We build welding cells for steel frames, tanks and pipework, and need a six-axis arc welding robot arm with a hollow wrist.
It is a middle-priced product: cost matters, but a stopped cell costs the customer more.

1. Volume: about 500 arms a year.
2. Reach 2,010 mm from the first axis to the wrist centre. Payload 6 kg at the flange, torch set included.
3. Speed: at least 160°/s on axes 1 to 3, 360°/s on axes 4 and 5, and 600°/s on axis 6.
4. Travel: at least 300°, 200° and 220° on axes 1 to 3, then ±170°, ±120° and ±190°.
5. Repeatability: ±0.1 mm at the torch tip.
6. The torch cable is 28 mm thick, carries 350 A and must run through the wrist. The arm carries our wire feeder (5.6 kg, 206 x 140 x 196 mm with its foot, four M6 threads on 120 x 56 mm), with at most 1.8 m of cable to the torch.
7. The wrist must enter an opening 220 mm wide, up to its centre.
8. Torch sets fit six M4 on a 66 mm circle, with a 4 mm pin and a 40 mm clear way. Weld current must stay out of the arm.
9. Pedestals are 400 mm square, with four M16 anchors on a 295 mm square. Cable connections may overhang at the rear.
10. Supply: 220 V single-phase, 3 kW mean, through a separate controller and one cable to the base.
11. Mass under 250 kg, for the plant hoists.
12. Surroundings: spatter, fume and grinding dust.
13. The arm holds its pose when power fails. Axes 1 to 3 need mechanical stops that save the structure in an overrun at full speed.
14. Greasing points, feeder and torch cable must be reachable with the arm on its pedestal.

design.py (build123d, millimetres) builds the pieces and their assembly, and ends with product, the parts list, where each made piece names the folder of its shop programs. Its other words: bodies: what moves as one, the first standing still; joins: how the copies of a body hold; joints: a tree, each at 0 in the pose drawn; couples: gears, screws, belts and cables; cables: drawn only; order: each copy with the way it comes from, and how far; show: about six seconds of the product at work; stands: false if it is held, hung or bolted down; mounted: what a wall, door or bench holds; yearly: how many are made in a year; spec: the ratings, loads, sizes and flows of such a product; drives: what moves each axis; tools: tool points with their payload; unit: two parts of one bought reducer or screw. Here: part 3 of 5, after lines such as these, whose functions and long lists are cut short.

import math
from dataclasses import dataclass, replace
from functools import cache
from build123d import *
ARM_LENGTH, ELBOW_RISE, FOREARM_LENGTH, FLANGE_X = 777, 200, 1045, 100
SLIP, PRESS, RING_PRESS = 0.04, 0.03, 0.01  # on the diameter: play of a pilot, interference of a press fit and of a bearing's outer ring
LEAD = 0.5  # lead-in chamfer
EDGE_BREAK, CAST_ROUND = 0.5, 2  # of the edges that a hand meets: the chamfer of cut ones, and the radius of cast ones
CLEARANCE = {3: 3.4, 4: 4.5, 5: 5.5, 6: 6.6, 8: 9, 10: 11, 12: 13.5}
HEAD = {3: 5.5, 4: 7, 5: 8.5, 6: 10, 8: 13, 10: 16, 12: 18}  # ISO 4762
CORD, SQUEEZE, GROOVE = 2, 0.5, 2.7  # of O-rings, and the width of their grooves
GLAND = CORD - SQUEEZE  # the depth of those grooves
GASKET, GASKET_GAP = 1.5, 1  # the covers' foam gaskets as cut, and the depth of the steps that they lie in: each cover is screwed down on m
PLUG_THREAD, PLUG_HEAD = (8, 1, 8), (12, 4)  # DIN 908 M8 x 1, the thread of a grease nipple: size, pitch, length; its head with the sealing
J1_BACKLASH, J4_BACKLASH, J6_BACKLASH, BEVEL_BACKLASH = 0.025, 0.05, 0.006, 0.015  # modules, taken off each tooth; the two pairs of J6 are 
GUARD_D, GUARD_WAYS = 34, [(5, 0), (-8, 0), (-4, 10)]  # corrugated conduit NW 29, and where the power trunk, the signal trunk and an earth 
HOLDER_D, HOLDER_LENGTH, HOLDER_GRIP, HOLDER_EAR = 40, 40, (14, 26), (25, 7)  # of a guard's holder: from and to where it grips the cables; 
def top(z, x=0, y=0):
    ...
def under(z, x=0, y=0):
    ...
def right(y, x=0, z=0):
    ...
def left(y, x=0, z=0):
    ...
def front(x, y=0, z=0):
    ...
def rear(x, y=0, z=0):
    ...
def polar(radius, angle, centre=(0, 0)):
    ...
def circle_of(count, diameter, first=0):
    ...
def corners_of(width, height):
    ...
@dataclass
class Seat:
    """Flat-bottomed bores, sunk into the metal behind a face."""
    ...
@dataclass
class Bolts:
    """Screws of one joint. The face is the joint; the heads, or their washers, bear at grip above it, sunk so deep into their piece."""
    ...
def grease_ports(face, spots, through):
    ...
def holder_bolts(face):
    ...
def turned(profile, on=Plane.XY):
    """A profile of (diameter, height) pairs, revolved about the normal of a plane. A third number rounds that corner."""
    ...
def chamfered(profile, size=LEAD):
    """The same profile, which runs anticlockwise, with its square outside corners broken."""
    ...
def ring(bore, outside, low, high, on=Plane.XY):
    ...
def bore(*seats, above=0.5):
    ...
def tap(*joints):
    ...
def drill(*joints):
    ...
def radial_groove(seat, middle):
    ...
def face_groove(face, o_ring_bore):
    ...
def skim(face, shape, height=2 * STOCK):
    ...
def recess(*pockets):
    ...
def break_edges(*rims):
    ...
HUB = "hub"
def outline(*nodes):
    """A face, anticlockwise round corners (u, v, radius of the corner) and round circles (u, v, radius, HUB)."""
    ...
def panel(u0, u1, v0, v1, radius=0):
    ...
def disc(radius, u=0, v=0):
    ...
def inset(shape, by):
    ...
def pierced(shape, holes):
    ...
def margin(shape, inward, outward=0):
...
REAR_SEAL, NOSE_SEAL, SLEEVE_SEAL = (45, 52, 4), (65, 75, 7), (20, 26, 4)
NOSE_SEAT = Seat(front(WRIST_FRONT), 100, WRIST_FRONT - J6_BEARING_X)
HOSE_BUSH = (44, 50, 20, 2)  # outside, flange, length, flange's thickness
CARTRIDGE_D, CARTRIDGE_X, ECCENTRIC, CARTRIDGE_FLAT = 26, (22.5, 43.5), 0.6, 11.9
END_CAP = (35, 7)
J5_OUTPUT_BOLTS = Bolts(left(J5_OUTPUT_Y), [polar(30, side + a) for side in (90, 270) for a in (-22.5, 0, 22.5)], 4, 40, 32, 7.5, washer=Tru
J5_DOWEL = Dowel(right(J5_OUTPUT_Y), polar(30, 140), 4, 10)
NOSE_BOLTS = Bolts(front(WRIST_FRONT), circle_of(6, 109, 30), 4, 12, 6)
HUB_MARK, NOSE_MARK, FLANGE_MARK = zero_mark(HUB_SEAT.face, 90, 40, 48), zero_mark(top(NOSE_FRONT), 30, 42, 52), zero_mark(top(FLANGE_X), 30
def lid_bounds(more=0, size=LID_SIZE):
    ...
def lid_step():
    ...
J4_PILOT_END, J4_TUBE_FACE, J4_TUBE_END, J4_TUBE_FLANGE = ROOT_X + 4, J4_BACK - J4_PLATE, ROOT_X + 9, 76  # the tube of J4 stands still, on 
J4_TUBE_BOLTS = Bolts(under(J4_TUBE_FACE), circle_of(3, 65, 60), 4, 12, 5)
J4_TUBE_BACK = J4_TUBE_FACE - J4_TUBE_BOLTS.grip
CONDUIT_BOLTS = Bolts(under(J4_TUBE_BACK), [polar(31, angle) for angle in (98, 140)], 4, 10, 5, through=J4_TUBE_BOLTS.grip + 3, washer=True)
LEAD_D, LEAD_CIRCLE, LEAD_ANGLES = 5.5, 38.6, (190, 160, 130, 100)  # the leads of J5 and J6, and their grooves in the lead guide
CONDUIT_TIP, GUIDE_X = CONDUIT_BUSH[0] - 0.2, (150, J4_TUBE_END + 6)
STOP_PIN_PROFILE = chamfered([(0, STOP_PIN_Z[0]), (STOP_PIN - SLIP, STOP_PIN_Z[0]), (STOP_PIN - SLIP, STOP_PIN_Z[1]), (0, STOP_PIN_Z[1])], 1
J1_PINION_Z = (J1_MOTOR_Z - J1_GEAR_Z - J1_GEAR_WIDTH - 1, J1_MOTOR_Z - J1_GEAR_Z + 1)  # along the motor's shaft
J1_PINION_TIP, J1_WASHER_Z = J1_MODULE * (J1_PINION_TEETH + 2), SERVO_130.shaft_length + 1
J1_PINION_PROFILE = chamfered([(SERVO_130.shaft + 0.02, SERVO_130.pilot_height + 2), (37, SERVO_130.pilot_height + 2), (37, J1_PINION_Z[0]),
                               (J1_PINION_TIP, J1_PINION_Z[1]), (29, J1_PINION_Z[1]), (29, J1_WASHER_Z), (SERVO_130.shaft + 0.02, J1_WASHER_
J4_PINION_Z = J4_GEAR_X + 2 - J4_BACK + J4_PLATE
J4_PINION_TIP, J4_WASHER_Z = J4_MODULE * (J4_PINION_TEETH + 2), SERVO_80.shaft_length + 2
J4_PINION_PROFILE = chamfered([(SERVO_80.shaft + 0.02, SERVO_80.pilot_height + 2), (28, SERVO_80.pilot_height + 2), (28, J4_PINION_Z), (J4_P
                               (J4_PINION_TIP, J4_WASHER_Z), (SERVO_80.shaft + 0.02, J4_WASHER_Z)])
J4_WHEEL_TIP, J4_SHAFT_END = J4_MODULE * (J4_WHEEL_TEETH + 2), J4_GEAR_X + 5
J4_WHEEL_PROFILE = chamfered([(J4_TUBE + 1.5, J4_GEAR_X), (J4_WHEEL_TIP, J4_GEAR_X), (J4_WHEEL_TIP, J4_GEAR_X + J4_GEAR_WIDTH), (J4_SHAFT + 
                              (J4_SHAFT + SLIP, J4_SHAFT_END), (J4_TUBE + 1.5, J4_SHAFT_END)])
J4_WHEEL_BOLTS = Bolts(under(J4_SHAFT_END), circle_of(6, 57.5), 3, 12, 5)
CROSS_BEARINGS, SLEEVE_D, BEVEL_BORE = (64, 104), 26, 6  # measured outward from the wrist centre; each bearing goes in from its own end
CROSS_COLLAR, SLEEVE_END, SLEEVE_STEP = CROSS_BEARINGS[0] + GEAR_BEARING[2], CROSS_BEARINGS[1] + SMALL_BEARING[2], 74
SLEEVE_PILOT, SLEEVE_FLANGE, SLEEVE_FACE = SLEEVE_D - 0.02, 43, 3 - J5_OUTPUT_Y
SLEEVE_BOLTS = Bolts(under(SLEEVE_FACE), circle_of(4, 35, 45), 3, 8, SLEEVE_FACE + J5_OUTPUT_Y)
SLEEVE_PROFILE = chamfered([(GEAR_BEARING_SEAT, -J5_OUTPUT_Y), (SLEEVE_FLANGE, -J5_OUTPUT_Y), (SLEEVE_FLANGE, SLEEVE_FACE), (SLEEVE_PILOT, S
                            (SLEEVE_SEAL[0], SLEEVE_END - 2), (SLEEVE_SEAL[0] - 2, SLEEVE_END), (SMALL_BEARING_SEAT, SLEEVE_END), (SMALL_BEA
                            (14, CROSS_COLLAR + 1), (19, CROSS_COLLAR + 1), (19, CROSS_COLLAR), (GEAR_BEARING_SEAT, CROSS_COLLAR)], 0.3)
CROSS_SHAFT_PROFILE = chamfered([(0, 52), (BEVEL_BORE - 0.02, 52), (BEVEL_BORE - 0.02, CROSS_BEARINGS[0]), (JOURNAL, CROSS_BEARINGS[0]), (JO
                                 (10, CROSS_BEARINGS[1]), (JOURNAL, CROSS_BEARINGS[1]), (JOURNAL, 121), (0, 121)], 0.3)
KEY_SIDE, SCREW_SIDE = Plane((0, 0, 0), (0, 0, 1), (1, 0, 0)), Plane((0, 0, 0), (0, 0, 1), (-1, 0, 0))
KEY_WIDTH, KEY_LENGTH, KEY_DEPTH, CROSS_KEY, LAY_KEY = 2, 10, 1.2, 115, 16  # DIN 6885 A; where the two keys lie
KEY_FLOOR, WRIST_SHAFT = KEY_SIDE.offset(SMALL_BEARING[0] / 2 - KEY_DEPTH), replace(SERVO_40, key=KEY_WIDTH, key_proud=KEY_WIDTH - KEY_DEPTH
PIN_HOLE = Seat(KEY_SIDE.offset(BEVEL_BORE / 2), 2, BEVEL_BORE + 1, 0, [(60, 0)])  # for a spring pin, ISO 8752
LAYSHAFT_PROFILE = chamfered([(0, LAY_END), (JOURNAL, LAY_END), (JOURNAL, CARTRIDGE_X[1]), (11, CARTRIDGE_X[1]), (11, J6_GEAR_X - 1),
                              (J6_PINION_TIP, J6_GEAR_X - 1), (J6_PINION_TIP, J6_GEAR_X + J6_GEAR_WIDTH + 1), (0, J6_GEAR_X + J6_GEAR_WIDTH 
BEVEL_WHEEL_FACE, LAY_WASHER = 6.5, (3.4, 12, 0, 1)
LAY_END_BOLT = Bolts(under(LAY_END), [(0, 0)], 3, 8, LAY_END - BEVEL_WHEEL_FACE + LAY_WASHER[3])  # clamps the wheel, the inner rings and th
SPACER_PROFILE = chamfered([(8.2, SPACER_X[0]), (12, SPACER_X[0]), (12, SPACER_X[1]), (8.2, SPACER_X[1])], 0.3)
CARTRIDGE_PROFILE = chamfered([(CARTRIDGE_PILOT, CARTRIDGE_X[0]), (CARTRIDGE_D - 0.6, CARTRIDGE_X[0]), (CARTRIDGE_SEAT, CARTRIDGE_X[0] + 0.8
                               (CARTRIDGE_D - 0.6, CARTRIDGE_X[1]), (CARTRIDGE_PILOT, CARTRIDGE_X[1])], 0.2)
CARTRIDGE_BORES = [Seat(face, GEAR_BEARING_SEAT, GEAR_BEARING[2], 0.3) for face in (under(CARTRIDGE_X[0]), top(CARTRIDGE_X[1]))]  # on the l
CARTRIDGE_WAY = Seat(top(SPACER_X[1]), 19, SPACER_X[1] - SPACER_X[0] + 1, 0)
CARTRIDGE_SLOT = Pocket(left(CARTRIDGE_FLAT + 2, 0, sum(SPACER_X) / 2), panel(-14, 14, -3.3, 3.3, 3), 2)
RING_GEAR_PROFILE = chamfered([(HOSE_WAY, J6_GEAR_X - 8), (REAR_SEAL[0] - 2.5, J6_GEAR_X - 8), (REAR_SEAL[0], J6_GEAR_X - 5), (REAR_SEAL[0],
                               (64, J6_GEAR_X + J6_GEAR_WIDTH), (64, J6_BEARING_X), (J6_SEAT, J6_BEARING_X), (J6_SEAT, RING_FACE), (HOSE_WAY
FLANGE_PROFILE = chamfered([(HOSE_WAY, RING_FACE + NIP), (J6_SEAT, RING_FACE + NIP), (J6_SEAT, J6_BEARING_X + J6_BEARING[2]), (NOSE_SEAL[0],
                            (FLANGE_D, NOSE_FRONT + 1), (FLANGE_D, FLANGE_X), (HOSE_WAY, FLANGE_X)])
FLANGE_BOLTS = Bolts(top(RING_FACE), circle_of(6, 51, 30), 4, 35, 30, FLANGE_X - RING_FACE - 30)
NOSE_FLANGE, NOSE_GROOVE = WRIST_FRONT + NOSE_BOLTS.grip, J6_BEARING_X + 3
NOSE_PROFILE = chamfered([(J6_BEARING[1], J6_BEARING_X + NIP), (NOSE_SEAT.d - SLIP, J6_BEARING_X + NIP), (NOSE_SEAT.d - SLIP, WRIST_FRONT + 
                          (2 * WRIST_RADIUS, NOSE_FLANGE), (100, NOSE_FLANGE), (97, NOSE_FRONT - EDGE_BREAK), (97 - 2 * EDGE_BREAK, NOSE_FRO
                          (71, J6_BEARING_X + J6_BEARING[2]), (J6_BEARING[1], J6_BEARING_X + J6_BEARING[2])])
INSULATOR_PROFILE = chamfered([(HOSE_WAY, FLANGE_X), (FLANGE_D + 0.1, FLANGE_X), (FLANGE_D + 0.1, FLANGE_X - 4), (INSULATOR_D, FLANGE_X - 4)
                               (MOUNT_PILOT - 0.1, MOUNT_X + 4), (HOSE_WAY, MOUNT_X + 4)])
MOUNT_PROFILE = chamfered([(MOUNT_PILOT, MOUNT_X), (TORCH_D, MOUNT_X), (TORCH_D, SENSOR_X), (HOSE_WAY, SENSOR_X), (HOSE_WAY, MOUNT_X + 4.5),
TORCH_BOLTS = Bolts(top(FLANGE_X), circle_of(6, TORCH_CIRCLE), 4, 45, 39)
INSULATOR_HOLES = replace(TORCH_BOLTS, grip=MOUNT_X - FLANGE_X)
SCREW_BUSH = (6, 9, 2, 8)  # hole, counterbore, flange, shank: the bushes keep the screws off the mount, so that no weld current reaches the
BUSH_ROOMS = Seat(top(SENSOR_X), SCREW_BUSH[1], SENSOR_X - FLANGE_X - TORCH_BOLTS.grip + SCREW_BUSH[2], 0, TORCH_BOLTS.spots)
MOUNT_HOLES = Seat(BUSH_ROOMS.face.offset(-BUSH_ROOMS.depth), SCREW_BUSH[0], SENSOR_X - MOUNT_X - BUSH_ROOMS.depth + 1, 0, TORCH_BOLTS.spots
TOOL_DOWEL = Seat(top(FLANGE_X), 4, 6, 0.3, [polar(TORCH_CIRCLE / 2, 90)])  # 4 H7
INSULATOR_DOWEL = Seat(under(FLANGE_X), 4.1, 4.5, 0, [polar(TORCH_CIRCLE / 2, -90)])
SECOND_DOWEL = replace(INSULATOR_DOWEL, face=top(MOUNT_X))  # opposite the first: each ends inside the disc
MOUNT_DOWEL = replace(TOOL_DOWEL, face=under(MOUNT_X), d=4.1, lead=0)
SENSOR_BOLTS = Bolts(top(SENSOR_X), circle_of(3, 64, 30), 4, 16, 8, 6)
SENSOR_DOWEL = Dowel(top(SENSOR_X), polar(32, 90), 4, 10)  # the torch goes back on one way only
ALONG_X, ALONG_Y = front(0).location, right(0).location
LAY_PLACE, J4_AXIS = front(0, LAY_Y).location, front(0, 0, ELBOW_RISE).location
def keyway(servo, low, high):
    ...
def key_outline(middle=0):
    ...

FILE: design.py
def make_lead_guide():
    (start, end), inside, socket, head, neck, back = GUIDE_X, CONDUIT[0] - 0.4, CONDUIT[1] + 0.2, J4_TUBE_BORE - 0.4, LEAD_CIRCLE - LEAD_D - 0.1, J4_TUBE_BACK - CONDUIT_BOLTS.grip
    with BuildPart() as guide:
        add(turned([(inside + 4, start), (neck + 4, start), (neck + 4, start + 2), (neck, start + 8), (neck, back - 14), (head, back), (head, end - 3), (head - 4, end),
                    (socket + 1, end), (socket, end - 1), (socket, CONDUIT_X[0]), (inside, CONDUIT_X[0]), (inside, start + 6)]))
        add(prism(CONDUIT_BOLTS.face, outline(*[(u, v, 6, HUB) for u, v in CONDUIT_BOLTS.spots], (*polar(LEAD_CIRCLE / 2, 119), 3, HUB)), CONDUIT_BOLTS.grip))  # tab
        grooves = [Rot(0, 0, angle) * Pos(LEAD_CIRCLE / 2, 0) for angle in LEAD_ANGLES]
        with BuildSketch(top(back - 20)):
            with Locations(*grooves):
                Circle(LEAD_D / 2 + 0.05)
                Rectangle(LEAD_D, LEAD_D - 0.7, align=(Align.MIN, Align.CENTER))
        extrude(amount=end - back + 20, mode=Mode.SUBTRACT)
        with BuildSketch(top(CONDUIT_X[0])):  # along the socket the grooves are open to the conduit
            with Locations(*grooves):
                Rectangle(LEAD_D, LEAD_D - 1.5, align=(Align.MAX, Align.CENTER))
        extrude(amount=end - CONDUIT_X[0], mode=Mode.SUBTRACT)
        drill(CONDUIT_BOLTS)
    return guide.part


def make_j1_stop_pin():
    with BuildPart() as pin:
        add(turned(STOP_PIN_PROFILE))
        add(ring(STOP_PIN_GROOVE[0], STOP_PIN, *STOP_PIN_GROOVE[1:]), mode=Mode.SUBTRACT)
    return pin.part


def make_j1_pinion():
    with BuildPart() as pinion:
        add(turned(J1_PINION_PROFILE))
        keyway(SERVO_130, 0, J1_WASHER_Z + 1)
        cut_teeth(J1_MODULE, J1_PINION_TEETH, J1_BACKLASH, *J1_PINION_Z)
    return pinion.part


def make_j4_pinion():
    with BuildPart() as pinion:
        add(turned(J4_PINION_PROFILE))
        keyway(SERVO_80, 0, J4_WASHER_Z + 1)
        cut_teeth(J4_MODULE, J4_PINION_TEETH, J4_BACKLASH, J4_PINION_Z, J4_WASHER_Z)
    return pinion.part


def make_j4_wheel():
    with BuildPart() as wheel:
        add(turned(J4_WHEEL_PROFILE))
        drill(J4_WHEEL_BOLTS)
        cut_teeth(J4_MODULE, J4_WHEEL_TEETH, J4_BACKLASH, J4_GEAR_X, J4_GEAR_X + J4_GEAR_WIDTH)
    return wheel.part


def make_cross_shaft_sleeve():
    with BuildPart() as sleeve:
        add(turned(SLEEVE_PROFILE))
        drill(SLEEVE_BOLTS)
    return sleeve.part


def make_cross_shaft():
    with BuildPart() as shaft:
        add(turned(CROSS_SHAFT_PROFILE))
        skim(KEY_FLOOR, key_outline(CROSS_KEY))
        bore(PIN_HOLE)
    return shaft.part


def make_j6_pinion_shaft():
    with BuildPart() as shaft:
        add(turned(LAYSHAFT_PROFILE))
        skim(KEY_FLOOR, key_outline(LAY_KEY))
        tap(LAY_END_BOLT)
        cut_teeth(J6_MODULE, J6_PINION_TEETH, J6_BACKLASH, J6_GEAR_X - 1, J6_GEAR_X + J6_GEAR_WIDTH + 1)
    return shaft.part


def make_bearing_spacer():
    with BuildPart() as spacer:
        add(turned(SPACER_PROFILE))
    return spacer.part


def make_layshaft_cartridge():
    with BuildPart() as cartridge:
        add(turned(CARTRIDGE_PROFILE, top(0, 0, ECCENTRIC)))
        bore(*CARTRIDGE_BORES, CARTRIDGE_WAY)
        recess(CARTRIDGE_SLOT)
    return cartridge.part


def make_j6_ring_gear():
    with BuildPart() as gear:
        add(turned(RING_GEAR_PROFILE))
        tap(FLANGE_BOLTS)
        cut_teeth(J6_MODULE, J6_WHEEL_TEETH, J6_BACKLASH, J6_GEAR_X, J6_GEAR_X + J6_GEAR_WIDTH)
    return gear.part


def make_tool_flange():
    with BuildPart() as flange:
        add(turned(FLANGE_PROFILE))
        drill(FLANGE_BOLTS)
        tap(TORCH_BOLTS)
        bore(TOOL_DOWEL)
        recess(FLANGE_MARK)
    return flange.part


def make_wrist_nose():
    with BuildPart() as nose:
        add(turned(NOSE_PROFILE))
        radial_groove(NOSE_SEAT.d, NOSE_GROOVE)
        drill(NOSE_BOLTS.at(ALONG_X.inverse()))
        recess(NOSE_MARK)
    return nose.part


def make_insulating_disc():
    with BuildPart() as insulator:
        add(turned(INSULATOR_PROFILE))
        drill(INSULATOR_HOLES)
        bore(INSULATOR_DOWEL, SECOND_DOWEL)
    return insulator.part


def make_torch_mount():
    with BuildPart() as mount:
        add(turned(MOUNT_PROFILE))
        bore(BUSH_ROOMS, MOUNT_HOLES, MOUNT_DOWEL, SENSOR_DOWEL.tight)
        tap(SENSOR_BOLTS)
    return mount.part


# ---------------------------------------------------------------- Plates and sheet
J4_PLATE_IN, J4_PLATE_OUT = front(J4_BACK, 0, ELBOW_RISE), rear(J4_BACK - J4_PLATE, 0, ELBOW_RISE)
J4_PLATE_SEATS = [Seat(J4_PLATE_OUT, J4_TUBE + 2 * GROOVE, GLAND, 0), Seat(J4_PLATE_IN, J4_TUBE, J4_PLATE + 1),
                  Seat(J4_PLATE_IN, SERVO_80.pilot, J4_PLATE + 1, LEAD, [(J4_MOTOR_Y, 0)]), Seat(J4_PLATE_IN, 6.03, 9, 0.3, [(u, -v) for u, v in J4_DOWELS.spots])]
J4_PLUGS = grease_ports(J4_PLATE_OUT, [(27, -36), (27, 36)], J4_PLATE + 3)
J4_MOTOR_RING = SERVO_80.pilot + 3  # the bore of its O-ring


def chamber_path(more=0):
    """The line of the O-ring round the gear chamber of J4."""
    return outline(*[(u, v, radius + 3 + more, HUB) for u, v, radius, _ in J4_CHAMBER])


def make_j4_motor_plate():
    with BuildPart() as plate:
        extrude(J4_PLATE_BOLTS.face * outline(*J4_CASE), J4_PLATE)
        bore(*J4_PLATE_SEATS)
        skim(J4_PLATE_IN.offset(-GLAND), pierced(chamber_path(GROOVE / 2), chamber_path(-GROOVE / 2)))
        face_groove(J4_MOTOR_BOLTS.face, J4_MOTOR_RING)
        drill(J4_PLATE_BOLTS)
        tap(J4_MOTOR_BOLTS, J4_PLUGS, J4_TUBE_BOLTS.at(J4_AXIS))
    return plate.part


def holes_for(bolts, plane, diameter=None):
    """The holes of a joint, as they lie in the plane of a sheet."""
    spots = [plane.to_local_coords(head.position) for head in bolts.heads]
    return [disc((diameter or CLEARANCE[bolts.size]) / 2, p.X, p.Y) for p in spots]


def motor_plate_blank(servo, bolts, shape):
    slots = [outline((u - BELT_SLACKEN, v, 2.25, HUB), (u + BELT_TIGHTEN, v, 2.25, HUB)) for u, v in bolts.spots]
    return pierced(shape, [disc(servo.pilot / 2 + 0.1), *slots])


def j5_plate_blank():
    return motor_plate_blank(SERVO_60, J5_PLATE_BOLTS, outline((-34, -34, 5), (34, -34, 5), (34, 51, 6), (-34, 51, 6), (-51, 8, 6), (-51, -8, 6)))


def j6_plate_blank():
    return motor_plate_blank(SERVO_40, J6_PLATE_BOLTS, outline((-26, -27, 5), (24, -27, 5), (46, 2, 5), (46, 14, 5), (21, 43.5, 5), (-26, 43.5, 5)))


def make_motor_plate(blank, servo):
    with BuildPart() as plate:
        extrude(blank, MOTOR_PLATE)
        tap(replace(servo.bolts, through=MOTOR_PLATE + 3))
    return plate.part


def make_j5_motor_plate():
    return make_motor_plate(j5_plate_blank(), SERVO_60)


def make_j6_motor_plate():
    return make_motor_plate(j6_plate_blank(), SERVO_40)


def lid_blank():
    return pierced(panel(*lid_bounds(), 8), holes_for(LID_BOLTS, LID_PLANE) + holes_for(LEAD_CLAMP_BOLTS, LID_PLANE))


def make_motor_lid():
    with BuildPart() as lid:
        extrude(lid_blank(), LID_THICK)
    return lid.part


JUNCTION_PLANE = JUNCTION_BOLTS.face
JUNCTION_TAPS = [replace(b, through=JUNCTION_PLATE + 6).at(JUNCTION_PLANE.location.inverse()) for b in (HOOD_BOLTS, PLUG_BLOCK_BOLTS, HOOD_EARTH_BOLTS, ELBOW_HOLDER)]


def block_outline(more=0):
    return panel(-BLOCK_SIZE[0] / 2 - more, BLOCK_SIZE[0] / 2 + more, -BLOCK_SIZE[1] / 2 - more, BLOCK_SIZE[1] / 2 + more, 3)


def junction_blank():
    window = Pos(BLOCK_FACE.origin.X, BLOCK_FACE.origin.Z) * block_outline(0.5)
    (x, _, z), (reach, radius) = ELBOW_HOLDER.face.origin, HOLDER_EAR
    ear = outline((x - reach, z, radius + 1, HUB), (x, z, HOLDER_D / 2 + 3, HUB), (x + reach, z, radius + 1, HUB), (x + reach, z + 60, 0), (x - reach, z + 60, 0))
    return pierced(outline(*JUNCTION_RIM) + ear, [disc(JUNCTION_HOLE[2], *JUNCTION_HOLE[:2]), disc(GUARD_D / 2, x, z), window, *holes_for(JUNCTION_BOLTS, JUNCTION_PLANE)])


def make_junction_plate():
    with BuildPart() as plate:
        extrude(junction_blank(), JUNCTION_PLATE)
        tap(*[replace(b, length=b.grip + JUNCTION_PLATE) for b in JUNCTION_TAPS])
    return plate.part


BRACKET_CORNER = (BRACKET_RISE - BRACKET_SHEET) / math.tan(math.radians(BRACKET_TILT))  # where the upper faces of its head and its foot would meet
BRACKET_NECK = 30  # from the holder's axis to where the head has narrowed to the foot's width


def bracket_head():
    (reach, radius), half = HOLDER_EAR, BRACKET_HALF
    shape = outline((-half, -BRACKET_NECK, 0), (half, -BRACKET_NECK, 0), (reach, 0, radius, HUB), (0, 0, HOLDER_D / 2 + 3, HUB), (-reach, 0, radius, HUB))
    return pierced(shape, disc(GUARD_D / 2))


def make_guard_bracket():
    t, (x, _, z), (u, _, w) = BRACKET_SHEET, *[BRACKET_HEAD.from_local_coords((0, -BRACKET_NECK, -depth)) for depth in (0, BRACKET_SHEET)]
    heel = BRACKET_CORNER - t * math.tan(math.radians(BRACKET_TILT / 2))
    side = outline((u, w, 0), (heel, 0, BRACKET_BEND + t), (BRACKET_FOOT, 0, 0), (BRACKET_FOOT, t, 0), (BRACKET_CORNER, t, BRACKET_BEND), (x, z, 0))
    with BuildPart() as bracket:
        add(prism(right(BRACKET_HALF), side, 2 * BRACKET_HALF))
        extrude(BRACKET_HEAD * bracket_head(), -t)
        drill(BRACKET_BOLTS)
        tap(holder_bolts(BRACKET_HEAD))
    return bracket.part


BOX_BEND, BOX_PLANE = 2, front(BOX_BACK)


def box_openings():
    y, z = SOCKET_AT
    return [panel(y - SOCKET_HOLE[0] / 2, y + SOCKET_HOLE[0] / 2, z - SOCKET_HOLE[1] / 2, z + SOCKET_HOLE[1] / 2, 3),
            *holes_for(SOCKET_BOLTS, BOX_PLANE, CLINCH_NUT[0]), *holes_for(BOARD_BOLTS, BOX_PLANE, STANDOFF[0]), *holes_for(BATTERY_BOLTS, BOX_PLANE, STANDOFF[0])]


def make_connector_box():
    """Its top and bottom rest on the edges of its sides. The four seams and the reliefs at their ends are filled with seam sealant"""
    t, r, outer = BOX_SHEET, BOX_BEND, BOX_BEND + BOX_SHEET
    half_hat = [(BOX_FRONT - t, BOX_FLANGE, 0), (BOX_FRONT - t, BOX_HALF, r), (BOX_BACK, BOX_HALF, outer)]
    inner_hat = [(BOX_BACK + t, BOX_HALF - t, r), (BOX_FRONT, BOX_HALF - t, outer), (BOX_FRONT, BOX_FLANGE, 0)]
    hat = outline(*half_hat, *[(x, -y, c) for x, y, c in half_hat[::-1] + inner_hat[::-1]], *inner_hat)
    tray = outline((BOX_BACK, BOX_LOW, outer), (BOX_FRONT, BOX_LOW, 0), (BOX_FRONT, BOX_LOW + t, 0), (BOX_BACK + t, BOX_LOW + t, r),
                   (BOX_BACK + t, BOX_HIGH - t, r), (BOX_FRONT, BOX_HIGH - t, 0), (BOX_FRONT, BOX_HIGH, 0), (BOX_BACK, BOX_HIGH, outer))
    with BuildPart() as box:
        add(prism(top(BOX_LOW + outer), hat, BOX_HIGH - BOX_LOW - 2 * outer))
        add(prism(right(BOX_HALF - outer), tray, 2 * (BOX_HALF - outer)))
        past_bends = prism(front(BOX_BACK + outer), panel(-BOX_FLANGE, BOX_FLANGE, BOX_LOW, BOX_HIGH), BOX_DEPTH)
        add(prism(top(BOX_LOW + t + BOX_SEAM), hat, BOX_HIGH - BOX_LOW - 2 * (t + BOX_SEAM)) & past_bends)
        add(prism(right(BOX_HALF), tray, 2 * BOX_HALF) & past_bends)
        for opening in box_openings():
            skim(BOX_PLANE, opening, t)
        drill(BOX_BOLTS, CARRIER_BOLTS)
    return box.part


def base_cover_blank():
    return pierced(disc(BASE_COVER_D / 2), holes_for(BASE_COVER_BOLTS, BASE_COVER_BOLTS.face))


def make_base_cover():
    with BuildPart() as cover:
        extrude(base_cover_blank(), BASE_COVER_THICK)
    return cover.part


def base_gasket_blank():
    return pierced(disc(BASE_COVER_D / 2), disc(BASE_STEP[0] / 2 + 0.3))


def box_gasket_blank():
    half = (BOX_HIGH - BOX_LOW) / 2
    return pierced(inset(BOX_STEP.shape, 0.3), panel(5 - BOX_HALF, BOX_HALF - 5, 5 - half, half - 5, 3))


def elbow_gasket_blank():
    return margin(outline(*JUNCTION_RIM), HOOD_STEP - 0.3)


def belt_cover_gasket_blank():
    return margin(outline(*SIDE_OUTLINE), SIDE_STEP - 0.3)


def lid_gasket_blank():
    return margin(inset(lid_step().shape, 0.3), LID_STEP - 0.3)


def make_gasket(blank):
    """Closed-cell foam with a self-adhesive back, drawn as cut"""
    with BuildPart() as gasket:
        extrude(blank, GASKET)
    return gasket.part


def make_base_gasket():
    return make_gasket(base_gasket_blank())


def make_box_gasket():
    return make_gasket(box_gasket_blank())


def make_elbow_gasket():
    return make_gasket(elbow_gasket_blank())


def make_belt_cover_gasket():
    return make_gasket(belt_cover_gasket_blank())


def make_lid_gasket():
    return make_gasket(lid_gasket_blank())


CARRIER_TAPS = [replace(b, through=CARRIER_THICK + 3) for b in (CARRIER_BOLTS, STACK_BOLTS)]


def carrier_blank():
    return panel(*CARRIER_X, -10, 10, 4)


def make_cable_carrier():
    with BuildPart() as carrier:
        extrude(top(CARRIER_Z) * carrier_blank(), CARRIER_THICK)
        tap(*CARRIER_TAPS)
    return carrier.part


SHELF_SIDES, SHELF_BEND, SHELF_FOLD = (-42, 92), 12, (-278, -142)
SHELF_DROP = (44, 58)  # of the side flanges, at the rear and at the front
BEND_BREAK, BEND_EDGES = 0.4, ((SHELF_BEND + SHELF_THICK, 1, 80), (SHELF_BEND, -1, 65))  # the chamfer on the ends of the bends; outside and inside: radius, side of the air, angle up from the flange
FEEDER_BOLTS = Bolts(under(SHELF_Z + SHELF_THICK, -182, 25), corners_of(120, 56), 6, 16, SHELF_THICK)
SHELF_CLAMP_BOLTS = Bolts(top(SHELF_Z, -352, 25), [(0, -20), (0, 20)], 8, 25, SHELF_THICK)  # for a clamp of the dress pack


def shelf_top():
    plane, (near, far), edge = top(SHELF_Z), SHELF_SIDES, SHELF_BEND + SHELF_THICK
    shape = outline((-372, near + edge, 8), (-116, near + edge, 20), (-96, -16, 20), (20, -16, 8), (20, 84, 8), (-96, 84, 20), (-116, far - edge, 20), (-372, far - edge, 8))
    return pierced(shape, [hole for bolts in (SHELF_BOLTS, FEEDER_BOLTS, SHELF_CLAMP_BOLTS) for hole in holes_for(bolts, plane)])


def shelf_flanges():
    """The sections of the two flanges, with their corners broken."""
    (near, far), t = SHELF_SIDES, SHELF_THICK
    sections = [panel(*SHELF_FOLD, side, side + t) for side in (near, far - t)]
    return [face.chamfer_2d(EDGE_BREAK, EDGE_BREAK, face.vertices()) for face in sections]


def shelf_rims(face):
    """On the upper or the lower face: round both tongues, and round the open holes."""
    shape = face.to_local_coords(top(face.origin.Z) * shelf_top())
    tongues = [open_rim(face, shape.split(front(x), keep), (x, 0, 0)) for x, keep in zip(SHELF_FOLD, (Keep.BOTTOM, Keep.TOP))]
    return tongues + [rim(face, hole, hollow=True) for hole in holes_for(SHELF_CLAMP_BOLTS, face)]

def flange_rims():
    """Round the slanted lower faces of the flanges."""
    back, ahead = (Vector(x, 0, SHELF_Z + SHELF_THICK - drop) for x, drop in zip(SHELF_FOLD, SHELF_DROP))
    face = Plane(back, ahead - back, Vector(0, 1, 0).cross(ahead - back))
    return [rim(face, panel(0, (ahead - back).length, -side, SHELF_THICK - side)) for side in (SHELF_SIDES[0] + SHELF_THICK, SHELF_SIDES[1])]


def bend_ends():
    """The four end faces of the bends, each with its origin on the bend's axis and its x toward the flange."""
    return [Plane((x, y - side * (SHELF_BEND + SHELF_THICK), SHELF_Z - SHELF_BEND), (0, side, 0), (way, 0, 0)) for x, way in zip(SHELF_FOLD, (-1, 1)) for y, side in zip(SHELF_SIDES, (-1, 1))]


def make_feeder_shelf():
    t, (near, far), (back, ahead), high = SHELF_THICK, SHELF_SIDES, SHELF_FOLD, SHELF_Z + SHELF_THICK
    channel = outline((near, 0, 0), (near + t, 0, 0), (near + t, SHELF_Z, SHELF_BEND), (far - t, SHELF_Z, SHELF_BEND), (far - t, 0, 0), (far, 0, 0), (far, high, SHELF_BEND + t), (near, high, SHELF_BEND + t))
    with BuildPart() as shelf:
        add(prism(front(back), channel, ahead - back))
        add(prism(right(far), outline((back, high - SHELF_DROP[0], 0), (ahead, high - SHELF_DROP[1], 0), (ahead, high, 0), (back, high, 0)), far - near), mode=Mode.INTERSECT)
        extrude(top(SHELF_Z) * shelf_top(), t)
        for flange in shelf_flanges():
            skim(top(SHELF_Z - SHELF_BEND), pierced(inset(flange, -1), flange), -SHELF_DROP[1])
        break_edges(*shelf_rims(top(high)), *shelf_rims(under(SHELF_Z)), *flange_rims())
        for radius, air, angle in BEND_EDGES:
            corner = Face(Wire.make_polygon([(radius + air * u, 0, w) for u, w in ((-BEND_BREAK - 1, 1), (1, -BEND_BREAK - 1), (1, 1))]))
            add([end.location * Solid.revolve(corner, angle, Axis((0, 0, 0), end.y_dir)) for end in bend_ends()], mode=Mode.SUBTRACT)
        drill(FEEDER_BOLTS)
    return shelf.part


def make_encoder_board():
    with BuildPart() as board:
        with BuildSketch():
            RectangleRounded(*BOARD_SIZE, BOARD_CORNER)
            with Locations(*BOARD_HOLES):
                Circle(1.6, mode=Mode.SUBTRACT)
        extrude(amount=BOARD_THICK)
    return board.part


# ---------------------------------------------------------------- Bought: screws, pins, bearings and seals
@cache
def cap_screw(size, length):
    head, tip = HEAD[size], min(0.6, 0.12 * size)
    with BuildPart() as screw:
        add(turned([(0, -length), (size - 2 * tip, -length), (size, tip - length), (size, 0), (head, 0), (head, 0.9 * size), (0.9 * head, size), (0, size)]))
        with BuildSketch(top(size)):
            RegularPolygon(0.4 * size, 6, major_radius=False)
        extrude(amount=-0.55 * size, mode=Mode.SUBTRACT)
    return screw.part


@cache
def set_screw(size, length):
    with BuildPart() as screw:
        add(turned([(0, -length), (0.76 * size, -length), (size, 0.12 * size - length), (size, 0), (0, 0)]))
        with BuildSketch():
            RegularPolygon(size / 4, 6, major_radius=False)
        extrude(amount=-0.39 * min(length, 1.3 * size), mode=Mode.SUBTRACT)
    return screw.part


@cache
def grease_plug():
    (size, _, length), (head, height) = PLUG_THREAD, PLUG_HEAD
    with BuildPart() as plug:
        add(turned(chamfered([(0, -length), (size, -length), (size, 0), (head, 0), (head, height), (0, height)])))
        with BuildSketch(top(height)):
            RegularPolygon(size / 4, 6, major_radius=False)
        extrude(amount=-height, mode=Mode.SUBTRACT)
    return plug.part


@cache
def dowel(d, length):
    return turned([(0, 0), (0.8 * d, 0), (d, 0.1 * d), (d, length - 0.1 * d), (0.8 * d, length), (0, length)])


def bearing_rings(bore, outside, width):
    race = round(bore + 0.323 * (outside - bore), 1)
    inner = [(bore + 0.6, 0), (race, 0), (race, width), (bore + 0.6, width), (bore, width - 0.3), (bore, 0.3)]
    outer = [(race + 0.04, 0), (outside - 0.6, 0), (outside, 0.3), (outside, width - 0.3), (outside - 0.6, width), (race + 0.04, width)]
    return turned(inner), turned(outer)


def lip_seal(shaft, outside, width):
    """Its lip and its open side look toward z = 0."""
    k = min(1, (outside - shaft) / 10)
    return turned([(shaft - 0.3, 1), (shaft + 2.4 * k, 1), (shaft + 3.4 * k, width - 1.5), (outside - 3 * k, width - 1.5), (outside - 3 * k, 0), (outside - 0.6, 0), (outside, 0.3), (outside, width - 0.3),
                   (outside - 0.6, width), (shaft + 1.4 * k, width)])


def end_cap():
    outside, width = END_CAP
    return turned([(0, width - 1.5), (outside - 3, width - 1.5), (outside - 3, 0), (outside - 2, 0), (outside, 1.5), (outside, width), (0, width)])


J5_OUTPUT_RING = 48
O_RINGS = {  # name: bore
    "J1 case O-ring": J1_UNIT.case - 2 * GLAND, "J2 case O-ring": J2_UNIT.case - 2 * GLAND, "J3 case O-ring": J3_UNIT.case - 2 * GLAND, "J4 case O-ring": J4_BODY - 2 * GLAND,
    "J1 carrier O-ring": J1_UNIT.o_ring, "J2 carrier O-ring": J2_UNIT.o_ring, "J3 carrier O-ring": J3_UNIT.o_ring, "J1 tube O-ring": J1_TUBE, "J4 tube O-ring": J4_TUBE,
    "3 kW motor O-ring": SERVO_130.pilot, "1.5 kW motor O-ring": SERVO_100.pilot, "400 W motor O-ring": J4_MOTOR_RING,
    "J5 output O-ring": J5_OUTPUT_RING, "Nose O-ring": NOSE_SEAT.d - 2 * GLAND}


@cache
def o_ring(name):
    return Torus((O_RINGS[name] + CORD) / 2, CORD / 2)


def chamber_o_ring():
    path = chamber_path().outer_wire()
    return Solid.sweep(Face(Wire.make_circle(CORD / 2, Plane(path @ 0, z_dir=path % 0))), path)


def parallel_key():
    return prism(top(0), key_outline(), KEY_WIDTH)


def clinch_nut():
    shank, body, height = CLINCH_NUT
    return turned([(4, -0.9), (shank, -0.9), (shank, 0), (body, 0), (body, height), (4, height)])


def screw_bush():
    hole, room, flange, shank = SCREW_BUSH
    return turned([(4.1, -shank), (hole - 0.1, -shank), (hole - 0.1, 0), (room - 0.2, 0), (room - 0.2, flange), (4.1, flange)])


def conduit_bush():
    inside, outside, length = CONDUIT_BUSH
    return turned(chamfered([(inside, 0), (outside, 0), (outside, length), (inside, length)], 0.7))


def hose_bush():
    outside, flange, length, thick = HOSE_BUSH
    return turned([(HOSE_WAY, thick - length, 1.2), (outside, thick - length), (outside, 0), (flange, 0), (flange, thick), (HOSE_WAY, thick, 1)])


# ---------------------------------------------------------------- Bought: servo motors
def servo_bays(m):
    """Diameter, bottom and top of the stator, the brake and the encoder."""
    middle = (m.frame + m.length) / 2
    return (0.86 * m.square, 6 - m.frame, -m.flange - 2), (0.68 * m.square, -middle, -m.frame - 1), (0.55 * m.square, 6 - m.length, -middle - 3)


def servo_housing(m):
    with BuildPart() as housing:
        with BuildSketch() as flange:
            Rectangle(m.square, m.square)
            Circle(m.circle / 2 + HEAD[m.screw] * 0.65, mode=Mode.INTERSECT)
        extrude(amount=-m.flange)
        with BuildSketch(top(-m.flange)):
            add(flange.sketch)
            for angle in (45, 135, 225, 315):
                add(outline((*polar(m.circle / 2, angle), HEAD[m.screw] / 2 + 1, HUB), (*polar(m.circle, angle), m.square / 2, HUB)), mode=Mode.SUBTRACT)
        extrude(amount=m.flange - m.frame)
        with BuildSketch(top(-m.frame)):
            RegularPolygon(0.4 * m.square, 8, major_radius=False, rotation=22.5)
        extrude(amount=m.frame - m.length)
        chamfer(housing.faces().sort_by(Axis.Z)[0].edges(), m.square / 40)
        add(turned(chamfered([(0, 0), (m.pilot - SLIP, 0), (m.pilot - SLIP, m.pilot_height), (0, m.pilot_height)], 0.4)))
        for ((x, y, z), _), size in zip(m.sockets, (26, 18)):  # keyed sockets with their angled plugs
            if m.square > 80:
                add(prism(front(0.35 * m.square, 0, z), panel(-0.6 * size, 0.6 * size, -0.6 * size, 0.6 * size, 3), x - 0.35 * m.square + 0.6 * size))
                add(turned(chamfered([(0, y), (size, y), (size, 0), (0, 0)], 3), left(0, x, z)))
            else:
                add(prism(top(z - 4.5, x, y), panel(-15, 0, -4.5, 4.5, 1), 10))
        for bay in servo_bays(m):
            add(ring(0, *bay), mode=Mode.SUBTRACT)
        add(ring(0, m.shaft + 3.06, 6 - m.length, m.pilot_height), mode=Mode.SUBTRACT)
        if m.seal:
            bore(Seat(top(m.pilot_height), *m.seal))
        drill(m.bolts)
    return housing.part


def shaft_end(m):
    return Bolts(top(m.shaft_length), [(0, 0)], m.end_screw, 2 * m.end_screw + 2, 0)


def servo_rotor(m):
    (_, low, high), collar = servo_bays(m)[0], m.pilot_height + 2
    with BuildPart() as rotor:
        add(turned([(0, 8 - m.length), (m.shaft + 3, 8 - m.length), (m.shaft + 3, low + 0.1), (m.rotor, low + 0.1), (m.rotor, high - 0.1), (m.shaft + 3, high - 0.1), (m.shaft + 3, collar),
                    (m.shaft, collar), (m.shaft, m.shaft_length - LEAD), (m.shaft - 2 * LEAD, m.shaft_length), (0, m.shaft_length)]))
        add(prism(top(collar + 5), panel(0, m.shaft / 2 + m.key_proud, -m.key / 2, m.key / 2), m.shaft_length - collar - 7))
        tap(shaft_end(m))
    return rotor.part


def servo_parts(m):
    """Housing, stator, brake, encoder and rotor."""
    bores = (m.rotor + 1, m.shaft + 3.2, m.shaft + 3.2)
    return servo_housing(m), *(ring(inside, *bay) for inside, bay in zip(bores, servo_bays(m))), servo_rotor(m)


def servo_seal(m):
    """It comes fitted in the pilot, its lip toward the grease, and keeps that from the winding, the brake and the encoder."""
    return under(m.pilot_height).location * lip_seal(m.shaft + 3, *m.seal)


# ---------------------------------------------------------------- Bought: reducers
RACE, INPUT_D = 12, {SERVO_130.shaft: 38, SERVO_100.shaft: 32}


def crank_circle(u):
    return 2 * 63 if u is J1_UNIT else u.bore + 0.28 * u.output


def cycloidal_parts(u):
    """Case, output carrier, main bearing, oil seal, cycloid disc and crankshaft with its planet wheel."""
    seat, race, low, high = u.output + 6, u.output - 14, RACE - u.length, -16 - RACE
    posts, cranks, crank = circle_of(3, crank_circle(u), 60), circle_of(3, crank_circle(u)), u.output / 11
    with BuildPart() as case:
        add(turned(chamfered([(seat, -u.length), (u.case - SLIP, -u.length), (u.case - SLIP, -u.flange_to), (u.flange, -u.flange_to), (u.flange, -u.flange_from), (u.case, -u.flange_from), (u.case, -8),
                              (seat, -8), (seat, high), (seat - 8, high), (seat - 8, low), (seat, low)])))
        radial_groove(u.case, -u.flange_to - 5)
        drill(u.case_bolts)
    with BuildPart() as carrier:
        add(turned(chamfered([(u.bore, high), (race, high), (race, -16), (u.output - SLIP, -16), (u.output - SLIP, 0), (u.bore, 0)])))
        add(ring(u.bore, race, -u.length, low))
        add([ring(0, 1.6 * crank, low, high, top(0, *at)) for at in posts])
        add([ring(0, crank, -u.length, high, top(0, *at)) for at in cranks], mode=Mode.SUBTRACT)
        if u is J1_UNIT:
            add(ring(0, CENTRE_BEARING[1], -u.length, CENTRE_BEARING[2] - u.length), mode=Mode.SUBTRACT)
            add(ring(0, 6, high, 0, top(0, *J1_DRAIN.spots[0])), mode=Mode.SUBTRACT)  # the way of the old grease to the drain
        face_groove(top(0), u.o_ring)
        bore(u.dowel.tight)
        tap(replace(u.output_bolts, through=u.output_bolts.thread + 1))
    with BuildPart() as cycloid:
        add(ring(u.bore + 4, seat - 11, 0, (high - low) / 2 - 0.7, top(0, 1.2)))
        add([ring(0, size, 0, 30, top(0, *at)) for size, spots in ((1.6 * crank + 3, posts), (crank, cranks)) for at in spots], mode=Mode.SUBTRACT)
    planet = crank_circle(u) - u.bore + (-14 if u is J1_UNIT else 5)
    crankshaft = turned([(0, -u.length - 11), (planet, -u.length - 11), (planet, -u.length - 2), (crank, -u.length - 2), (crank, high), (0, high)])
    return case.part, carrier.part, ring(race + 0.04, seat, 0, RACE), ring(u.output, seat, -15.5, -9), cycloid.part, crankshaft


def bearing_places(u):
    return [Pos(0, 0, -u.length), Pos(0, 0, -16 - RACE)]


def disc_places(u):
    return [Pos(0, 0, RACE - u.length + 0.1), Pos(0, 0, -16 - RACE - 0.1) * Rot(180, 0, 120)]


def crank_places(u):
    return [Pos(*at) for at in circle_of(3, crank_circle(u))]


def input_gear(m):
    """It sits on the motor's keyed shaft, between the planet wheels."""
    low, end = m.pilot_height + 2, m.shaft_length + 1
    with BuildPart() as gear:
        add(turned(chamfered([(m.shaft + 0.02, low), (INPUT_D[m.shaft], low), (INPUT_D[m.shaft], end + 6), (CLEARANCE[m.end_screw], end + 6), (CLEARANCE[m.end_screw], end), (m.shaft + 0.02, end)])))
        keyway(m, 0, end)
    return gear.part


def centre_gear():
    hub, low, high = CENTRE_BEARING[0], J1_Z + J1_UNIT.length, J1_GEAR_Z + J1_GEAR_WIDTH
    with BuildPart() as gear:
        add(turned([(J1_TUBE + 3, low - 9.5), (hub, low - 9.5), (hub, low), (81, low), (81, low + 1), (84, low + 1), (84, J1_GEAR_Z), (81, high), (81, CHAMBER_TOP), (hub, CHAMBER_TOP),
                    (hub, CHAMBER_TOP + 9.5), (hub - 1, CHAMBER_TOP + 10), (J1_TUBE + 3, CHAMBER_TOP + 10)]))
        extrude(top(J1_GEAR_Z) * pierced(gear_outline(J1_MODULE, J1_WHEEL_TEETH, J1_BACKLASH, J1_MOTOR_ANGLE), disc(38)), J1_GEAR_WIDTH)
    return gear.part


J4_CASE_TAPS, J4_OUTPUT_HOLES = J4_CASE_BOLTS.at(J4_AXIS.inverse()), J4_OUTPUT_BOLTS.at(ALONG_X.inverse())
J4_CASE_GROOVE, FLAT = J4_SEAT_X + 2.8, 0.5
J4_SEAL_SEAT = Seat(top(J4_PILOT_END), *J4_SEAL[1:])
J5_SHAFT_END = 108
SLEEVE_SEAL_SEAT = Seat(top(J5_SHAFT_END), *SLEEVE_SEAL[1:], 0.3)  # its seal keeps the reducer's grease from the belts
J5_AXIS = right(0, FOREARM_LENGTH).location
J5_OUTPUT_TAPS = J5_OUTPUT_BOLTS.at(ALONG_Y.inverse())


def j4_reducer_parts():
    """Circular spline, crossed roller bearing, its outer ring, flexspline with the output flange, and wave generator."""
    back, behind, flange, race = J4_SEAT_X, ROOT_X - J4_OUTPUT_BOLTS.grip, ROOT_X - 8, 120
    with BuildPart() as spline:
        add(turned(chamfered([(J4_SHAFT + 0.1, back), (J4_BODY - SLIP, back), (J4_BODY - SLIP, back + 16), (80, back + 16), (80, back + 2), (J4_SHAFT + 0.1, back + 2)])))
        radial_groove(J4_BODY, J4_CASE_GROOVE)
        tap(J4_CASE_TAPS)
    with BuildPart() as outer:
        add(turned(chamfered([(race, behind), (J4_FLANGE, behind), (J4_FLANGE, flange), (race, flange)])))
        drill(J4_OUTPUT_HOLES)
    with BuildPart() as output:
        add(turned([(77, back + 3), (79.6, back + 3), (79.6, flange), (J4_FLANGE, flange), (J4_FLANGE, ROOT_X), (J4_PILOT - SLIP, ROOT_X), (J4_PILOT - SLIP, J4_PILOT_END - LEAD),
                    (J4_PILOT - 1, J4_PILOT_END), (J4_TUBE + 2, J4_PILOT_END), (J4_TUBE + 2, flange), (J4_SHAFT + 0.1, flange), (J4_SHAFT + 0.1, flange - 8), (77, flange - 8)]))
        bore(J4_SEAL_SEAT, J4_DOWEL.at(ALONG_X.inverse()).loose)
        drill(J4_OUTPUT_HOLES)
    with BuildPart() as generator:
        add(turned([(J4_TUBE + 1, J4_SHAFT_END), (J4_SHAFT - 1, J4_SHAFT_END), (J4_SHAFT, J4_SHAFT_END + LEAD), (J4_SHAFT, back + 2.1), (76.8, back + 2.1), (76.8, back + 14), (J4_SHAFT, back + 14),
                    (J4_SHAFT, flange - 0.1), (J4_TUBE + 1, flange - 0.1)]))
        tap(J4_WHEEL_BOLTS)
    return spline.part, ring(82, race - SLIP, back + 16, flange - 0.1), outer.part, output.part, generator.part


def j5_reducer_parts():
    """Case with the circular spline, crossed roller bearing, flexspline with the output, and wave generator."""
    seat, face = -J5_SEAT_Y, -J5_OUTPUT_Y
    with BuildPart() as case:
        add(turned([(72, seat), (J5_FLANGE - 1, seat), (J5_FLANGE - SLIP, seat + LEAD), (J5_FLANGE - SLIP, seat + 9), (74, seat + 9), (74, seat + 12), (J5_SHAFT + 0.1, seat + 12), (J5_SHAFT + 0.1, seat + 8.6), (72, seat + 8.6)]))
        drill(J5_CASE_BOLTS.at(J5_AXIS.inverse()))
    with BuildPart() as output:
        add(turned([(SLEEVE_FLANGE + 1, face), (J5_OUTPUT - 1, face), (J5_OUTPUT - SLIP, face + LEAD), (J5_OUTPUT - SLIP, seat - 0.1), (56, seat - 0.1), (56, seat + 8.5), (46.2, seat + 8.5), (46.2, 72), (SLEEVE_D, 72),
                    (SLEEVE_D, SLEEVE_FACE + LEAD), (SLEEVE_D + 1, SLEEVE_FACE), (SLEEVE_FLANGE + 1, SLEEVE_FACE)]))
        face_groove(under(face), J5_OUTPUT_RING)
        bore(J5_DOWEL.at(ALONG_Y.inverse()).loose)
        tap(J5_OUTPUT_TAPS, SLEEVE_BOLTS)
    with BuildPart() as generator:
        add(turned([(J5_BORE, SLEEVE_STEP + 1), (SLEEVE_D + 1, SLEEVE_STEP + 1), (SLEEVE_D + 1, 72.1), (J5_SHAFT, 72.1), (J5_SHAFT, 76), (46, 76), (46, seat + 8.5), (J5_SHAFT, seat + 8.5),
                    (J5_SHAFT, 92), (J5_SHAFT - 1, 92), (J5_SHAFT - 1, J5_SHAFT_END), (J5_BORE, J5_SHAFT_END)]))
        bore(SLEEVE_SEAL_SEAT)
        skim(SCREW_SIDE.offset((J5_SHAFT - 1) / 2 - FLAT), panel(92.5, 97.5, -6, 6))
    return case.part, ring(56.04, 72, seat, seat + 8.6), output.part, generator.part


# ---------------------------------------------------------------- Bought: the wrist's belts and bevel gears
BELT_PITCH, BELT_BACK = 3, 1.3  # HTD 3M
J5_BELT, J6_BELT = (98.5, 107.5), (111, 120)  # measured outward from the wrist centre
J5_TEETH, J6_TEETH, BEVEL_TEETH = (36, 48), (18, 72), (15, 30)


@dataclass
class Pulley:
    teeth: int
    bore: float
    belt: tuple
    hub: tuple  # diameter, from, to
    screw_z: float
    flat: float = 0

    @property
    def radius(self):
        return self.teeth * BELT_PITCH / math.pi / 2 - 0.38

    @property
    def screw(self):
        reach = self.radius if self.belt[0] < self.screw_z < self.belt[1] else self.hub[0] / 2
        return Bolts(SCREW_SIDE.offset(reach), [(self.screw_z, 0)], 3, reach - self.bore / 2 - 0.5, 0, through=reach - self.bore / 2 + 0.6)

    @property
    def screw_place(self):
        return SCREW_SIDE.offset(self.bore / 2 - self.flat + 4).location * Pos(self.screw_z, 0)


def motor_belt(belt):
    return belt[0] + SIDE_FACE, belt[1] + SIDE_FACE


J5_DRIVER = Pulley(J5_TEETH[0], SERVO_60.shaft, motor_belt(J5_BELT), (28, 16, 26), 21.5)
J5_DRIVEN = Pulley(J5_TEETH[1], J5_SHAFT - 1, J5_BELT, (42, 92, 98), 94.8, FLAT)
J6_DRIVER = Pulley(J6_TEETH[0], SERVO_40.shaft, motor_belt(J6_BELT), (17, 10, 18.5), 14)
J6_DRIVEN = Pulley(J6_TEETH[1], SMALL_BEARING[0], J6_BELT, (10.4, SLEEVE_END, 110.5), 115.5)


def pulley(p, keyed=None):
    low, high = p.belt[0] - 0.25, p.belt[1] + 0.25
    with BuildPart() as wheel:
        with BuildSketch(top(low)):
            Circle(p.radius)
            with PolarLocations(p.radius - 0.25, p.teeth):
                Circle(0.92, mode=Mode.SUBTRACT)
        extrude(amount=high - low)
        add([ring(0, 2 * p.radius + 4, z, z + 0.75) for z in (low - 0.75, high)])
        add(ring(0, *p.hub))
        add(ring(0, p.bore + 0.02, 0, high + 20), mode=Mode.SUBTRACT)
        if keyed:
            keyway(keyed, 0, high + 20)
        tap(p.screw)
    return wheel.part


def belt(at, driver, driven):
    loop = lambda more: outline((*at, driver.radius + more, HUB), (FOREARM_LENGTH, 0, driven.radius + more, HUB))
    return prism(right(-driven.belt[0]), pierced(loop(BELT_BACK), loop(0.01)), driven.belt[1] - driven.belt[0])


BEVEL_HUBS = (13, 18)


def bevel_gear(teeth, mate, bore_d, hub, end, turn):
    """Module 1, straight teeth, lapped as a pair, with its apex at the origin."""
    cone, toe, virtual = math.atan2(teeth, mate), 0.72, teeth * math.hypot(teeth, mate) / mate
    back = lambda up: (teeth / 2 + up * math.cos(cone), mate / 2 - up * math.sin(cone))  # radius and height, so far above the pitch cone
    (tip_r, tip_z), (root_r, root_z) = back(1), back(-1.6)
    face = BEVEL_WHEEL_FACE if teeth > mate else root_z * toe
    space = lambda up: (virtual / 2 + up) * math.radians(180 / virtual - half_tooth(1, virtual, BEVEL_BACKLASH, virtual / 2 + up))
    flank = [Vector(back(up)[0], space(up), back(up)[1]) for up in (-1.25, -0.5, 0.1, 0.6, 1.3)]
    gap = [*flank, *[Vector(p.X, -p.Y, p.Z) for p in flank[::-1]]]
    cutter = Solid.make_loft([Wire.make_polygon([p * s for p in gap]) for s in (toe - 0.05, 1.05)], ruled=True)
    with BuildPart() as gear:
        add(turned([(bore_d, face), (2 * root_r * toe, face), (2 * tip_r * toe, tip_z * toe), (2 * tip_r, tip_z), (2 * root_r, root_z), (min(hub, 2 * root_r - 0.2), root_z + 0.5),
                    (min(hub, 2 * root_r - 0.2), end - 2), (10.4, end - 1.5), (10.4, end), (bore_d, end)]))
        add([Rot(0, 0, turn + 360 * k / teeth) * cutter for k in range(teeth)], mode=Mode.SUBTRACT)
    return gear.part


def bevel_pinion():
    with BuildPart() as pinion:
        add(bevel_gear(*BEVEL_TEETH, BEVEL_BORE, BEVEL_HUBS[0], CROSS_BEARINGS[0] + LAY_Y, 0))
        bore(Seat(KEY_SIDE.offset(BEVEL_HUBS[0] / 2), PIN_HOLE.d, BEVEL_HUBS[0] + 1, 0, [(PIN_HOLE.spots[0][0] + LAY_Y, 0)]))
    return pinion.part


def bevel_wheel():
    with BuildPart() as wheel:
        add(bevel_gear(*BEVEL_TEETH[::-1], GEAR_BEARING[0], BEVEL_HUBS[1], CARTRIDGE_X[0], 180 / BEVEL_TEETH[1]))
        keyway(WRIST_SHAFT, 0, CARTRIDGE_X[0])
    return wheel.part


# ---------------------------------------------------------------- Bought: buffers, harness fittings, feeder and torch
def j1_buffer():
    with BuildPart() as buffer:
        add(prism(J1_STOP_BOLTS.face, panel(-STOP_HALF, STOP_HALF, -STOP_HEIGHT / 2, STOP_HEIGHT / 2, 4), J1_STOP_BOLTS.grip + J1_STOP_BOLTS.sunk))
        drill(J1_STOP_BOLTS)
    return buffer.part


def arm_buffer():
    """A steel core with spigot and collar, and a polyurethane tyre above the collar; drawn as one"""
    spigot, collar, height = BUFFER_SEATS.d - SLIP, BUFFER_SEATS.depth, BUFFER_SEATS.depth + BUFFER_Y - ARM_BOSS
    with BuildPart() as buffer:
        add(turned(chamfered([(0, 0.5), (spigot, 0.5), (spigot, collar), (BUFFER_D, collar), (BUFFER_D, height), (0, height)])))
        drill(replace(BUFFER_BOLTS, face=top(0), spots=[(0, 0)]))
    return buffer.part


def breather():
    with BuildPart() as plug:
        add(turned([(0, -10), (10, -10), (10, 0), (14, 0), (14, 14), (22, 16), (22, 29), (17, 33), (0, 33)]))
        with BuildSketch():
            RegularPolygon(9.5, 6, major_radius=False)
        extrude(amount=9)
    return plug.part


def twin_clamp(cables):
    """Its two halves are drawn as one"""
    with BuildPart() as clamp:
        add(prism(top(0), panel(-9, 9, -25, 25, 3), CLAMP_HEIGHT))
        for d, way in zip(cables, (1, -1)):
            add(ring(0, d, -10, 10, front(0, way * TRUNK_SIDE, CLAMP_HEIGHT / 2)), mode=Mode.SUBTRACT)
        drill(replace(STACK_BOLTS, face=top(0), grip=CLAMP_GRIP, sunk=CLAMP_HEIGHT - CLAMP_GRIP))
    return clamp.part


def guard_holder():
    """It grips the guard by its ribs and each cable in a rubber insert; its two halves are drawn as one"""
    (low, high), bolts = HOLDER_GRIP, holder_bolts(top(0))
    with BuildPart() as holder:
        extrude(holder_outline(), bolts.grip)
        add(turned(chamfered([(0, 0), (HOLDER_D, 0), (HOLDER_D, HOLDER_LENGTH), (0, HOLDER_LENGTH)], 1)))
        bore(Seat(under(0), GUARD_D, low, 1), Seat(top(HOLDER_LENGTH), GUARD_D, HOLDER_LENGTH - high, 1))
        add([ring(0, d, low, high, top(0, *at)) for d, at in zip((*TRUNKS, EARTH_D), GUARD_WAYS)], mode=Mode.SUBTRACT)
        drill(bolts)
    return holder.part


DRAIN_PLACE, DRAIN_SOCKETS = left(0, DRAIN_X, DRAIN_Z).location, (DRAIN_Y + 8, UNION_PORT.face.origin.Y - UNION_THREAD[2])  # where the tube begins and ends
UNION_HEAD = grease_ports(top(9), [(0, 0)], 12)


def drain_elbow():
    """Its stud turns in it, and is driven by a hex key from below."""
    (size, _, length), (way, tube), drop = PLUG_THREAD, DRAIN_TUBE, DECK_FACE - DRAIN_Z
    with BuildPart() as elbow:
        add(turned(chamfered([(0, -length), (size, -length), (size, 0), (13, 0), (13, drop + 10), (0, drop + 10)])))
        add(ring(tube, 13, 8, 22, right(0, 0, drop)) + ring(0, 13, 0, 8, right(0, 0, drop)))
        add([ring(0, 5, -length, drop + 2), ring(0, 5, 0, 8, right(0, 0, drop))], mode=Mode.SUBTRACT)
        with BuildSketch(top(drop + 10)):
            RegularPolygon(2, 6, major_radius=False)
        extrude(amount=-4, mode=Mode.SUBTRACT)
    return elbow.part


def drain_union():
    (size, _, length), (way, tube), head = UNION_THREAD, DRAIN_TUBE, UNION_HEAD.face.origin.Z
    with BuildPart() as union:
        add(turned([(tube, -length - 12), (12, -length - 12), (12, -length), (size, -length), (size, 0), (way, 0), (way, -length), (tube, -length)]))
        with BuildSketch():
            RegularPolygon(8.5, 6, major_radius=False)
        extrude(amount=head)
        tap(UNION_HEAD)
    return union.part


J1_CABLES = {"J1": (MOTOR_CABLES, (180, 120)), "J2": (MOTOR_CABLES, (60, 0)), "trunk": (TRUNKS, (240, 300))}  # diameters, and their angles round J1
EARTH_D, J3_LEAD_D, LEAD_WAYS = 4, 11, [(8, -27), (-8, -27), (8, -20), (-8, -20)]  # in the clamp on the motor lid: across, and below the lid
SEAL_WAYS = [(0, 0), *circle_of(8, 28, 22.5)]  # in the junction seal: the power lead of J3, and the thin leads round it


def harness_seal():
    """A split rubber plug, which its own three screws spread against the bore and the cables; drawn as one piece, barely tightened"""
    low, high = HARNESS_SEAL_Z
    with BuildPart() as seal:
        add(turned(chamfered([(0, low), (HARNESS_BORE.d + 0.6, low), (HARNESS_BORE.d + 0.6, high), (0, high)], 1)))
        add([ring(0, 8, high, high + 3, top(0, *at)) for at in circle_of(3, 58, 90)])
        for sizes, angles in J1_CABLES.values():
            add([ring(0, d, low, high, top(0, *polar(HARNESS_CIRCLE / 2, angle))) for d, angle in zip(sizes, angles)], mode=Mode.SUBTRACT)
    return seal.part


LEAD_CLAMP_TAP = replace(LEAD_CLAMP_BOLTS, face=top(0), spots=[(0, 0)])


def lead_clamp():
    with BuildPart() as clamp:
        add(prism(top(-32), panel(-7, 7, -14, 14, 3), 32))
        add([ring(0, LEAD_D, -8, 8, front(0, v, w)) for v, w in LEAD_WAYS], mode=Mode.SUBTRACT)
        tap(LEAD_CLAMP_TAP)
    return clamp.part


def grommet(hole, wall, way):
    return turned([(way, -wall - 2), (hole + 3, -wall - 2), (hole + 3, -wall), (hole, -wall), (hole, 0), (hole + 5, 0), (hole + 5, 2), (way, 2)])


def blind_grommet():
    """The earth wire is pushed through its diaphragm."""
    with BuildPart() as plug:
        add(grommet(PORT_SEATS.d, ARM_WALL, PORT_SEATS.d - 5))
        add(ring(EARTH_D, PORT_SEATS.d, 0, 2))
    return plug.part


def junction_seal():
    """A split rubber insert, oversize in its hole, so that it grips each lead."""
    with BuildPart() as seal:
        add(grommet(2 * JUNCTION_HOLE[2] + 0.4, JUNCTION_PLATE, 0))
        add([ring(0, LEAD_D if k else J3_LEAD_D, -JUNCTION_PLATE - 2, 2, top(0, *at)) for k, at in enumerate(SEAL_WAYS)], mode=Mode.SUBTRACT)
    return seal.part


def plug_block():
    """Its sealed flange and its sockets lie under the elbow cover; the trunks' angled plugs, with their cable glands, are drawn as one with it"""
    (w, h), back = BLOCK_SIZE, -JUNCTION_PLATE - BLOCK_BACK
    with BuildPart() as block:
        add(prism(top(back), block_outline(), -back))
        add(prism(top(0), panel(-w / 2 - 11, w / 2 + 11, -h / 2 - 3, h / 2 + 3, 10), PLUG_BLOCK_BOLTS.grip))
        add(prism(top(0), panel(-w / 2, w / 2, 0, h / 2 - 8, 3), 32))
        drill(replace(PLUG_BLOCK_BOLTS, face=top(0)))
    return block.part
